We sell to labs that break up soft plant and animal tissue, and they're tired of moving samples between tubes. I want a cheap, single-use, screw-cap conical tube with grinding beads already in it. They add up to 5 ml of sample and liquid, shake it in a bead mill at up to 30 Hz, spin it, and pipette the clear liquid off right down to the bottom. Leave at least 1 ml of air above a full load so it shakes properly. They need to see the contents and read the liquid volume from 1 to 5 ml, to a quarter of a millilitre.

The spin is 20,000 x g at the tip, in 45 degree fixed-angle rotors of 100 mm radius. We'll have rotor adapters cut to suit whatever shape you choose. On the bench the tube has to hang in ordinary racks with 17.2 to 17.5 mm holes. Capped, keep it within 22 mm across and 75 mm tall, and under 6 g with beads but no sample. People also freeze it at -80 °C and heat it shut to 95 °C, with water or ethanol inside, then cool it before opening. It mustn't leak in any of that. Gloved hands open and close it all day, so no more than a turn and a half and half a newton metre. The outside gets wiped with ethanol or bleach, and sterile lots are irradiated in the bag.

Plan on 2,000,000 a year. We're a disposables maker with clean-room moulding, assembly and printing, and we have regular suppliers for tooling, film, extrusion, rubber, machined parts, glassware and lab media. Every gram and every extra operation counts.

**Design reasoning**

**What loads the tube**

Three cases matter: the spin, heating while shut, and the freezer. The mill adds impacts that I can only judge by test.

For the heated case, a full load of ethanol leaves about 1.5 ml of air. The liquid swells by nearly 0.5 ml on the way to 95 °C, so the air is squeezed to about 1.9 bar, and ethanol vapour adds about 1.9. That is 3.8 bar absolute, and I design for 3 bar above the room.

For the spin, a full load weighs about 11 g with the tube. At 20,000 x g that is up to 2.2 kN. No small ledge should carry it, so the rotor adapter must carry the cone. The collar is only for hanging in a rack.

**Fitting 5 ml through a 17.2 mm hole**

The rack hole fixes the outside. I make the barrel 16.5 mm under the collar, which leaves 0.7 mm of play in the smallest hole. A 19.2 mm collar, with its underside 55 mm above the tip, stops on the largest. The barrel narrows to 15.8 mm at the top of a 23 mm cone with a 27 degree included angle. The cone ends in a round tip of 3 mm outside radius and 1.7 mm inside, where beads and pellet gather.

The wall has to grow inward, so it trades strength against volume. I work out the spin at the barrel's foot, where the hoop stress peaks. On the tube's axis the foot is 83.7 mm from the rotor's centre and the liquid surface is at about 63 mm. At 1.2 g/ml the pressure there is 3.6 MPa. On the outer side of the bore, at 88.4 mm, it is 4.5 MPa. With a 6.6 mm bore radius and a 1.3 mm wall, the hoop stress is 4.5 x 6.6 / 1.3 = 23 MPa, against a yield of about 30 for polypropylene.

- A 1.0 mm wall comes to about 29 MPa, which leaves no margin.
- A 2.0 mm wall takes about 1.5 ml from the inside, so the air space is gone, and its extra 1.3 g breaks the mass limit.

So the wall is 1.3 mm from tip to collar. The tube then holds about 7.0 ml to the brim. The lip of the cap takes about 0.1 ml and the beads 0.4 ml.

**One plastic for both pieces**

The tube is clear medical polypropylene. It stands ethanol, bleach and 95 °C, and it is cheap. Polystyrene is clearer but softens near 95 °C.

The cap is the same plastic, coloured blue. Polyethylene would be the usual cheap alternative, but it shrinks about 0.00005 more per degree. Over 100 degrees and 14 mm, that takes 0.07 mm out of a seal which may have only 0.09 mm of squeeze.

**Sealing without a gasket**

A rubber ring or a liner seals well, but it is a third piece to buy, fit and keep clean, two million times. A flat rim pressed on a flat roof needs no extra piece, but it seals only while the hand's torque lasts, and plastic creeps. I choose a thin ring-shaped lip under the roof that plugs the bore. Pressure inside pushes it outward, so it tightens as the sample heats.

The lip is 4 mm long and 0.6 mm thick at its root. At its sealing land it is 0.2 mm larger than the 14.0 mm bore, a strain of 1.4% shared between lip and neck. Lip and bore each vary by 0.055 mm on diameter, so the least squeeze is 0.2 - 0.11 = 0.09 mm.

The mouth opens by 0.3 mm a side over 3 mm of depth. This guides the lip in and leaves its root free to bend. The land first touches 1.4 mm before the cap is home and reaches the full squeeze 0.6 mm before. The rim then lands on the roof, which is the stop. The skirt stays 0.3 mm off the collar so that it can't land first.

The roof is 2 mm thick. A hot skirt may give, so I take the roof as a plate hinged, not clamped, at the skirt's 8.7 mm bore radius. It then bears 1.28 x 0.3 x 8.7² / 2² = 7.3 MPa. I estimate the hot yield at 9. At 1.5 mm it would bear 12.9.

**Closing in one turn**

The thread is 17.4 x 1.25 mm, right hand, with three starts, so one turn moves the cap 3.75 mm and frees it. A single start of that pitch would need three turns over the same engagement. Three starts also pull the cap down square. The lead angle is about 4 degrees, well below the friction angle of polypropylene on itself, so the cap does not back off by itself at rest. Shaking at 30 Hz can still loosen it. The lip keeps nearly its full squeeze for the first 0.6 mm of lift, or 58 degrees, and how far the cap turns in the mill must be measured before release. Fifty-two fine ribs give a glove its grip.

**Moulding two million**

Both pieces are injection moulded. Blow moulding would make a light tube, but it could not hold the bore to 0.055 mm.

The tube is gated at its tip. One core forms the whole bore, so no parting line crosses the seal. Two jaws split around the neck thread. The barrel tapers 0.65 degrees inside and out, which lets both core and cavity draw.

The ticks are engraved 0.08 mm deep in a one-piece cavity with no slides. Once the core is out, 1.6% shrinkage pulls an 8 mm radius in by 0.13 mm, clear of the ridges that formed them. White ink is then printed on the ticks, below the skin where racks rub. There are two scales, in steps of 0.2 and 0.5 ml, and each tick stands where the tapered inside holds its volume plus the beads' 0.4 ml. Ticks true for the empty tube would make the liquid read 0.4 ml high, and above about 4.6 ml its level would be past the top one. The numerals are print only, and I do not draw them.

The cap is gated in the middle of the roof, on a core that unscrews. Stripping it off instead would stretch the thread crests by about 8%. The thread runs right up to the roof, so nothing on the core is trapped behind it.

**The beads**

I buy acid-washed soda-lime glass beads of 1 mm, a stock size, and dose 1 g. That is just under 800 beads; the same weight of 3 mm beads is 28, far fewer contacts. Steel or zirconia hits harder, but costs more and loads the tip more in the rotor, and soft tissue should not need it. The dose is drawn as a loose band in the cone. Nothing holds it there, and at rest it lies in the tip.

**Putting it together**

The printed tube hangs by its collar and is blown out with ionised air. The beads are poured through a nozzle set below the rim, because a bead on the rim would hold the cap off its stop. The cap is driven on to 450 N mm. Samples are leak tested, then the lot is bagged and irradiated.

**Check against the brief**

- Capped size: met, 20 mm across of the 22 allowed and 64.5 mm tall of the 75.
- Mass with beads: met, 5.0 g where the limit is 6.
- 5 ml with at least 1 ml of air: met, about 1.5 ml above liquid and beads.
- Racks: met, 16.5 mm barrel in 17.2 to 17.5 mm holes, hung by the collar.
- Reading the volume: met, from 1 to 5 ml in steps of 0.2 ml, with the beads allowed for. The top tick is about 52 mm above the tip, below the collar.
- Seeing the contents: met, clear tube.
- Spin: missed until the adapter's shape is worked out. The tube itself comes to 23 MPa against 30 by calculation, to be tested. I enter 25,000 x g as the upper figure. There the stress is about 23 MPa from the pressure on the axis but about 29 on the outer side, so it must not be sold without spin tests. The adapter must back the barrel too, to just short of the collar so that the collar carries nothing, at a clearance still to be worked out: enough for the largest tube to slide in, but little enough to meet the wall before it yields.
- Heated shut to 95 °C: to be tested. The roof has the thinnest margin, 7.3 MPa against an estimated 9 if the skirt gives.
- Freezer at -80 °C: water grows by about 9% as it freezes, or 0.45 ml, and has 1.5 ml of air to grow into. Cold takes none of the squeeze, as both pieces are the same plastic, but creep in storage and in heat does. What is left of the least 0.09 mm has to be measured, and the lip made larger if it then leaks. Polypropylene is also brittle at -80 °C. Drops are to be tested.
- Turns: met, one, with one and a half allowed.
- Torque: to be tested. The program takes 180 N mm of drag for a lip with 0.2 mm of squeeze. In proportion the tightest, with 0.31 mm, drags at about 280, which leaves about 170 of the 450 to seat the rim.
- Pipetting to the bottom: missed. At rest the beads fill the cone to about 18 mm above the tip and keep about 0.25 ml of liquid between them. Any loose bead sinks there, so I ask the buyer: may that liquid stay behind, or is a third piece that keeps the beads out of the pipette's way worth its cost?
- Milling, leaks and irradiation: to be tested. Radiation embrittles ordinary polypropylene, so both pieces need a grade stabilised for it.
- Wiping: the plastic stands ethanol and bleach; the ink is to be tested.
- Cost: not costed. There are two moulded pieces and one bought dose. The number of mould cavities for 2,000,000 a year, and the price per tube, are still to be worked out.

I have not yet drawn the adapter, or a piece that keeps the beads from the pipette, in the model that follows. I hold back its release for the adapter, for the buyer's answer on the beads, and for the tests and costing still open above.

design.py (build123d, millimetres) builds the pieces and their assembly, and ends with product, the parts list, where each made piece names the folder of its shop programs. Its other words: bodies: what moves as one, the first standing still; joints: a tree, each at 0 in the pose drawn; holds_by: the pair that keeps a setting, or hand, or load; rattles: tumbles in a closed room; stops: copies that meet at the end of a range; order: each copy with the way it comes from, and how far; show: about six seconds of the product at work; stands: false if it is held, hung or bolted down; comes_out: pulls right out; tube: a soft hose that may be pinched shut; yearly: how many are made in a year; spec: the ratings, loads, sizes and flows of such a product; tolerances: datums, sizes and fits that matter, by piece.

FILE: design.py
"""5 ml screw-cap conical tube with a charge of glass beads."""
from math import asin, cos, degrees, pi, radians, sqrt, tan

from build123d import *

HEIGHT = 64.5
DRAFT = 1
LEAN = tan(radians(DRAFT))
CORNER_R = 0.25

# Tube, from its tip at z = 0
TIP_R = 3
CONE_H, CONE_ANGLE = 23, radians(13.5)  # half of the cone's included angle
BARREL_D = 16.5
COLLAR_D, COLLAR_Z, COLLAR_H = 19.2, 55, 2.2
WALL = 1.3  # even from the tip to the collar, for the load of spinning
MOUTH_CHAMFER, MOUTH_LEAD = 0.3, 3  # leads the plug lip in and leaves its root free to bend

# Two scales, read by their white ink: step in microlitres, then whole and part ticks as (from x, to x, width)
SCALES = [(200, (-6.3, -2.2, 0.45), (-4.9, -2.2, 0.35)),
          (500, (1.5, 5.2, 0.45), (0.2, 2.8, 0.35))]
SCALE_FROM, CAPACITY = 1000, 5000
CHARGE_VOLUME = 400  # microlitres of glass in the dose, which lift the liquid's level
TICK_DEPTH = 0.08  # the ink lies in a shallow, round-bottomed engraving

THREAD_D, PITCH, STARTS, THREAD_DEPTH = 17.4, 1.25, 3, 0.75  # the neck's root clears the cap's crests by 0.15
LEAD = STARTS * PITCH
FREE, LIFT = 360, 10  # the thread lets go after one turn; then the cap lifts straight off

# Cap, from the skirt's edge at z = 0
CAP_D, CAP_H, CAP_EDGE_R, BAND_H = 20, 7, 1.1, 1
RIBS, RIB_R, RIB_H, RIB_END_R = 52, 0.35, 0.3, 1.8
ROOF = 2  # bears the pressure of a heated sample, even if the skirt gives; its underside stops on the tube's rim
SKIRT_CHAMFER = 0.5  # lead-in below the thread
LIP_H, LIP_WALL, LIP_ROOT_R = 4, 0.6, 0.15  # the plug lip that seals in the bore; pressure inside tightens it
LIP_PRESS = 0.2  # its diameter over the bore's, 0.09 at the least; both are PP, so cold and heat take none of it
LIP_NOSE, LIP_LEAD = 0.4, 0.2  # its tapered end, along and across

# One dose of loose beads, drawn as a band in the cone; nothing holds them there, and at rest they lie in the tip
BEAD_D = 1  # a stock size of grinding bead
CHARGE_Z, CHARGE_LAYERS, CHARGE_BELLY_R = 9.5, 12, 4

CONE_R = TIP_R / cos(CONE_ANGLE) + (CONE_H - TIP_R) * tan(CONE_ANGLE)
TAPER = (BARREL_D / 2 - CONE_R) / (COLLAR_Z - CONE_H)
NECK_Z, RIM_Z, CAP_Z = COLLAR_Z + COLLAR_H, HEIGHT - ROOF, HEIGHT - CAP_H
SEAL_Z = RIM_Z - LIP_H + LIP_NOSE
THREAD_Z = CAP_Z + SKIRT_CHAMFER


def radius(z, wall=WALL):
    """The bore's radius at height z; with a wall of 0, the outside's."""
    cone = (TIP_R - wall) / cos(CONE_ANGLE) + (z - TIP_R) * tan(CONE_ANGLE)
    return min(cone, CONE_R - wall + (z - CONE_H) * TAPER)


def level(microlitres):
    """The height to which this volume fills the empty tube."""
    z, step = TIP_R, 0.01
    held = 2 / 3 * pi * (TIP_R - WALL) ** 3
    while held < microlitres:
        held += pi * radius(z + step / 2) ** 2 * step
        z += step
    return z


def tube_form(wall, top):
    """Round tip, cone and barrel up to top, this wall inside the tube's skin."""
    knee = CONE_H + (wall / cos(CONE_ANGLE) - wall) / (tan(CONE_ANGLE) - TAPER)
    with BuildPart() as form:
        with BuildSketch(Plane.XZ):
            with BuildLine():
                tip = CenterArc((0, TIP_R), TIP_R - wall, -90, 90 - degrees(CONE_ANGLE))
                Polyline(tip @ 1, *[(radius(z, wall), z) for z in (knee, top)], (0, top), tip @ 0)
            make_face()
        revolve(axis=Axis.Z)
    return form.part


def tick(microlitres, left, right, width):
    """A shallow round groove in the tube's front, at the level of this much liquid with the beads in it."""
    z, floor_r = level(microlitres + CHARGE_VOLUME), width ** 2 / (8 * TICK_DEPTH) + TICK_DEPTH / 2
    with BuildPart() as groove:
        with BuildSketch(Plane.XZ), Locations((radius(z, 0) - TICK_DEPTH + floor_r, z)):
            Circle(floor_r)
        revolve(axis=Axis.Z)
        with Locations((left, 0, z)):
            Box(right - left, BARREL_D, 3 * floor_r, align=(Align.MIN, Align.MAX, Align.CENTER), mode=Mode.INTERSECT)
    return groove.part


def edges_at(piece, z):
    """The circular edges at height z, from the axis outward."""
    return piece.edges().filter_by(GeomType.CIRCLE).filter_by_position(Axis.Z, z - 0.001, z + 0.001).sort_by(SortBy.RADIUS)


def make_tube():
    crest, root, flank = THREAD_D / 2, THREAD_D / 2 - THREAD_DEPTH, THREAD_DEPTH * tan(radians(30))
    with BuildPart() as tube:
        add(tube_form(0, COLLAR_Z))
        # Scales
        for step, whole, part in SCALES:
            add([tick(v, *(part if v % 1000 else whole)) for v in range(SCALE_FROM, CAPACITY + 1, step)], mode=Mode.SUBTRACT)
        # Collar
        with BuildSketch(Plane.XY.offset(NECK_Z)):
            Circle(COLLAR_D / 2)
        extrude(amount=-COLLAR_H, taper=DRAFT)
        fillet(edges_at(tube, COLLAR_Z), CORNER_R)
        # Neck: relief, thread (plain at its major diameter) and rim
        with BuildSketch(Plane.XZ):
            Polygon((0, NECK_Z), (root, NECK_Z), (root, THREAD_Z - flank), (crest, THREAD_Z), (crest, THREAD_Z + LEAD),
                    (root, THREAD_Z + LEAD + flank), (root, RIM_Z), (0, RIM_Z), align=None)
        revolve(axis=Axis.Z)
        fillet(edges_at(tube, NECK_Z)[0], CORNER_R)
        # Bore and mouth
        add(tube_form(WALL, RIM_Z), mode=Mode.SUBTRACT)
        chamfer(edges_at(tube, RIM_Z)[0], MOUTH_CHAMFER, MOUTH_LEAD, reference=tube.faces().sort_by(Axis.Z)[-1])
    return tube.part


def make_cap():
    rim, skirt, bore = CAP_D / 2, CAP_D / 2 - RIB_H, THREAD_D / 2
    land, root = (radius(z) + LIP_PRESS / 2 for z in (SEAL_Z, RIM_Z))
    ceiling, nose, seal = RIM_Z - CAP_Z, RIM_Z - LIP_H - CAP_Z, SEAL_Z - CAP_Z
    with BuildPart() as cap:
        # Grip ribs, rounded off toward the roof
        with Locations((0, 0, BAND_H)), PolarLocations(rim - RIB_R - 2 * BAND_H * LEAN, RIBS):
            Cone(RIB_R, RIB_R - CAP_H * LEAN, CAP_H, align=(Align.CENTER, Align.CENTER, Align.MIN))
        with BuildSketch(Plane.XZ) as outline:
            Rectangle(rim, CAP_H, align=Align.MIN)
            fillet(outline.vertices().sort_by_distance((rim, CAP_H))[0], RIB_END_R)
        revolve(axis=Axis.Z, mode=Mode.INTERSECT)
        # Band, skirt and roof
        with BuildSketch(Plane.XZ) as shell:
            Polygon((0, 0), (rim, 0), (rim - BAND_H * LEAN, BAND_H), (skirt, BAND_H + RIB_H),
                    (skirt - (CAP_H - BAND_H - RIB_H) * LEAN, CAP_H), (0, CAP_H), align=None)
            fillet(shell.vertices().sort_by_distance((rim, CAP_H))[0], CAP_EDGE_R)
        revolve(axis=Axis.Z)
        # Bore; its thread runs out at the roof, so that the core unscrews
        with BuildSketch(Plane.XZ):
            Polygon((0, 0), (bore + SKIRT_CHAMFER, 0), (bore, SKIRT_CHAMFER), (bore, ceiling), (0, ceiling), align=None)
        revolve(axis=Axis.Z, mode=Mode.SUBTRACT)
        # Plug lip, tapered like the bore and drawn unsqueezed
        with BuildSketch(Plane.XZ):
            Polygon((root - LIP_WALL + LIP_H * LEAN, nose), (land - LIP_LEAD, nose), (land, seal),
                    (root, ceiling), (root - LIP_WALL, ceiling), align=None)
        revolve(axis=Axis.Z)
        fillet(edges_at(cap, ceiling)[1], LIP_ROOT_R)
        fillet(edges_at(cap, ceiling)[::2], ROOF / 4)
    return cap.part


def bead_places():
    """The charge from its round underside up: layers of rings, each layer from the wall inward."""
    places = []
    for layer in range(CHARGE_LAYERS):
        rise = (layer + 0.5) * BEAD_D
        ring = radius(CHARGE_Z + rise) - BEAD_D / 2 / cos(CONE_ANGLE)
        if rise < CHARGE_BELLY_R:
            ring = min(ring, sqrt(rise * (2 * CHARGE_BELLY_R - rise)) - BEAD_D / 2)
        while ring >= 0:
            count = int(pi / asin(BEAD_D / 2 / ring)) if ring > BEAD_D / 2 else 1
            places += [Pos(0, 0, CHARGE_Z + rise) * place for place in PolarLocations(ring, count, len(places))]
            ring -= BEAD_D
    return places


def make_bead_charge():
    with BuildPart() as bead:
        Sphere(BEAD_D / 2)
    return Compound([place * bead.part.solid() for place in bead_places()])


NECK_THREAD = {"male": True, "d": THREAD_D, "pitch": PITCH, "starts": STARTS, "from": [0, 0, THREAD_Z], "to": [0, 0, THREAD_Z + LEAD]}
CAP_THREAD = {**NECK_THREAD, "male": False, "from": [0, 0, SKIRT_CHAMFER], "to": [0, 0, CAP_H - ROOF]}
GRIP = {"grip": "Cap-1", "at": [CAP_D / 2, 0, CAP_Z + CAP_H / 2], "source": "worked"}
TWIST = {**GRIP, "joint": "cap", "hold": "Tube-1", "by": [["Cap-1", "Tube-1"]]}
OPENING = [[15, 180], [60, 110], [140, 5], [FREE, 5]]  # degrees and N mm: the lip's drag, then the bare thread's
RANGE_C, BAR = [-86, 100], 3  # it has no vent: shut at 100 C, water reaches about 1.5 bar and ethanol about 3
GAUGE_Z, SEAL_BAND = SEAL_Z + LIP_NOSE / 2, [-0.055, 0.055]  # lip and bore taper, so the band holds for their diameters at this height only

if __name__ == "__main__":
    tube, cap, charge = make_tube(), make_cap(), make_bead_charge()
    assembly = Compound(children=[
        Location((0, 0, 0)) * tube,  # Tube-1
        Location((0, 0, CAP_Z)) * cap,  # Cap-1
        Location((0, 0, 0)) * charge,  # Bead charge-1
    ])

product = {
    "name": "5 ml screw-cap conical tube with glass beads",
    "yearly": 2000000,
    "pieces": {
        "Tube": {"folder": "tube", "material": "PP medical", "finish": "clear", "threads": [NECK_THREAD]},
        "Cap": {"folder": "cap", "material": "PP medical", "finish": "#2a6fc4 plastic", "threads": [CAP_THREAD]},
        "Bead charge": {"bought": f"glass grinding beads {BEAD_D} mm, acid washed, one dose", "material": "soda-lime glass", "finish": "#a5a9a4 plastic",
                        "grams": 1, "rattles": True},
    },
    "bodies": {"tube": ["Tube-1"], "cap": ["Cap-1"]},
    "joints": [{"name": "cap", "type": "screw", "on": "tube", "moves": "cap", "at": [0, 0, RIM_Z], "axis": [0, 0, 1],
                "pitch": LEAD, "starts": STARTS, "range": [0, FREE], "comes_out": True, "holds_by": ["Cap-1", "Tube-1"]}],  # the lip's grip in the bore
    "stops": [{"joint": "cap", "at": 0, "between": ["Cap-1", "Tube-1"]}],
    "order": [{"put": ["Tube-1"]},
              {"put": ["Bead charge-1"], "from": [0, 0, 1], "travel": HEIGHT},  # poured in
              {"put": ["Cap-1"], "from": [0, 0, 1], "travel": CAP_H}],  # screwed on
    "show": [{"move": {"cap": FREE}, "seconds": 3}, {"move": {"cap": 0}, "seconds": 3}],
    "stands": False,
    "tolerances": {"Tube": {"features": [{"at": [0, 0, GAUGE_Z], "size": SEAL_BAND, "ra": 0.2}]},
                   "Cap": {"features": [{"at": [radius(GAUGE_Z) + LIP_PRESS / 2, 0, GAUGE_Z - CAP_Z], "size": SEAL_BAND, "ra": 0.2}]}},
    "spec": {
        "size": [CAP_D, CAP_D, HEIGHT], "grams": 5.0,
        "mates": [],
        "wetted": ["Tube-1", "Cap-1", "Bead charge-1"], "meets": ["water", "ethanol", "bleach"],
        "range_c": RANGE_C, "celsius": RANGE_C, "bar": BAR, "loads": [{"in": "Tube-1", "bar": BAR}],
        "rcf": 25000,
        # The hand sets the peaks on the rim; closing with 450 N mm also seats the tightest lip
        "acts": [
            {"act": "tube from hole", **GRIP, "mate": "tube 5 hole", "from": 0, "to": COLLAR_Z, "curve": [[0, 0.05], [COLLAR_Z, 0.05]]},
            {"act": "screw cap open", **TWIST, "from": 0, "to": FREE, "curve": [[0, 0], [2, 260], *OPENING]},
            {"act": "lift cap off", **GRIP, "hold": "Tube-1", "from": 0, "to": LIFT, "curve": [[0, 0.01], [LIFT, 0.01]]},
            {"act": "set cap on", **GRIP, "hold": "Tube-1", "from": LIFT, "to": 0, "curve": [[LIFT, -0.01], [0, -0.01]]},
            {"act": "screw cap close", **TWIST, "from": FREE, "to": 0, "curve": [*OPENING[::-1], [0, 450]]},
            {"act": "tube into hole", **GRIP, "mate": "tube 5 hole", "from": COLLAR_Z, "to": 0, "curve": [[COLLAR_Z, -0.05], [0, -0.05]]},
        ],
    },
}
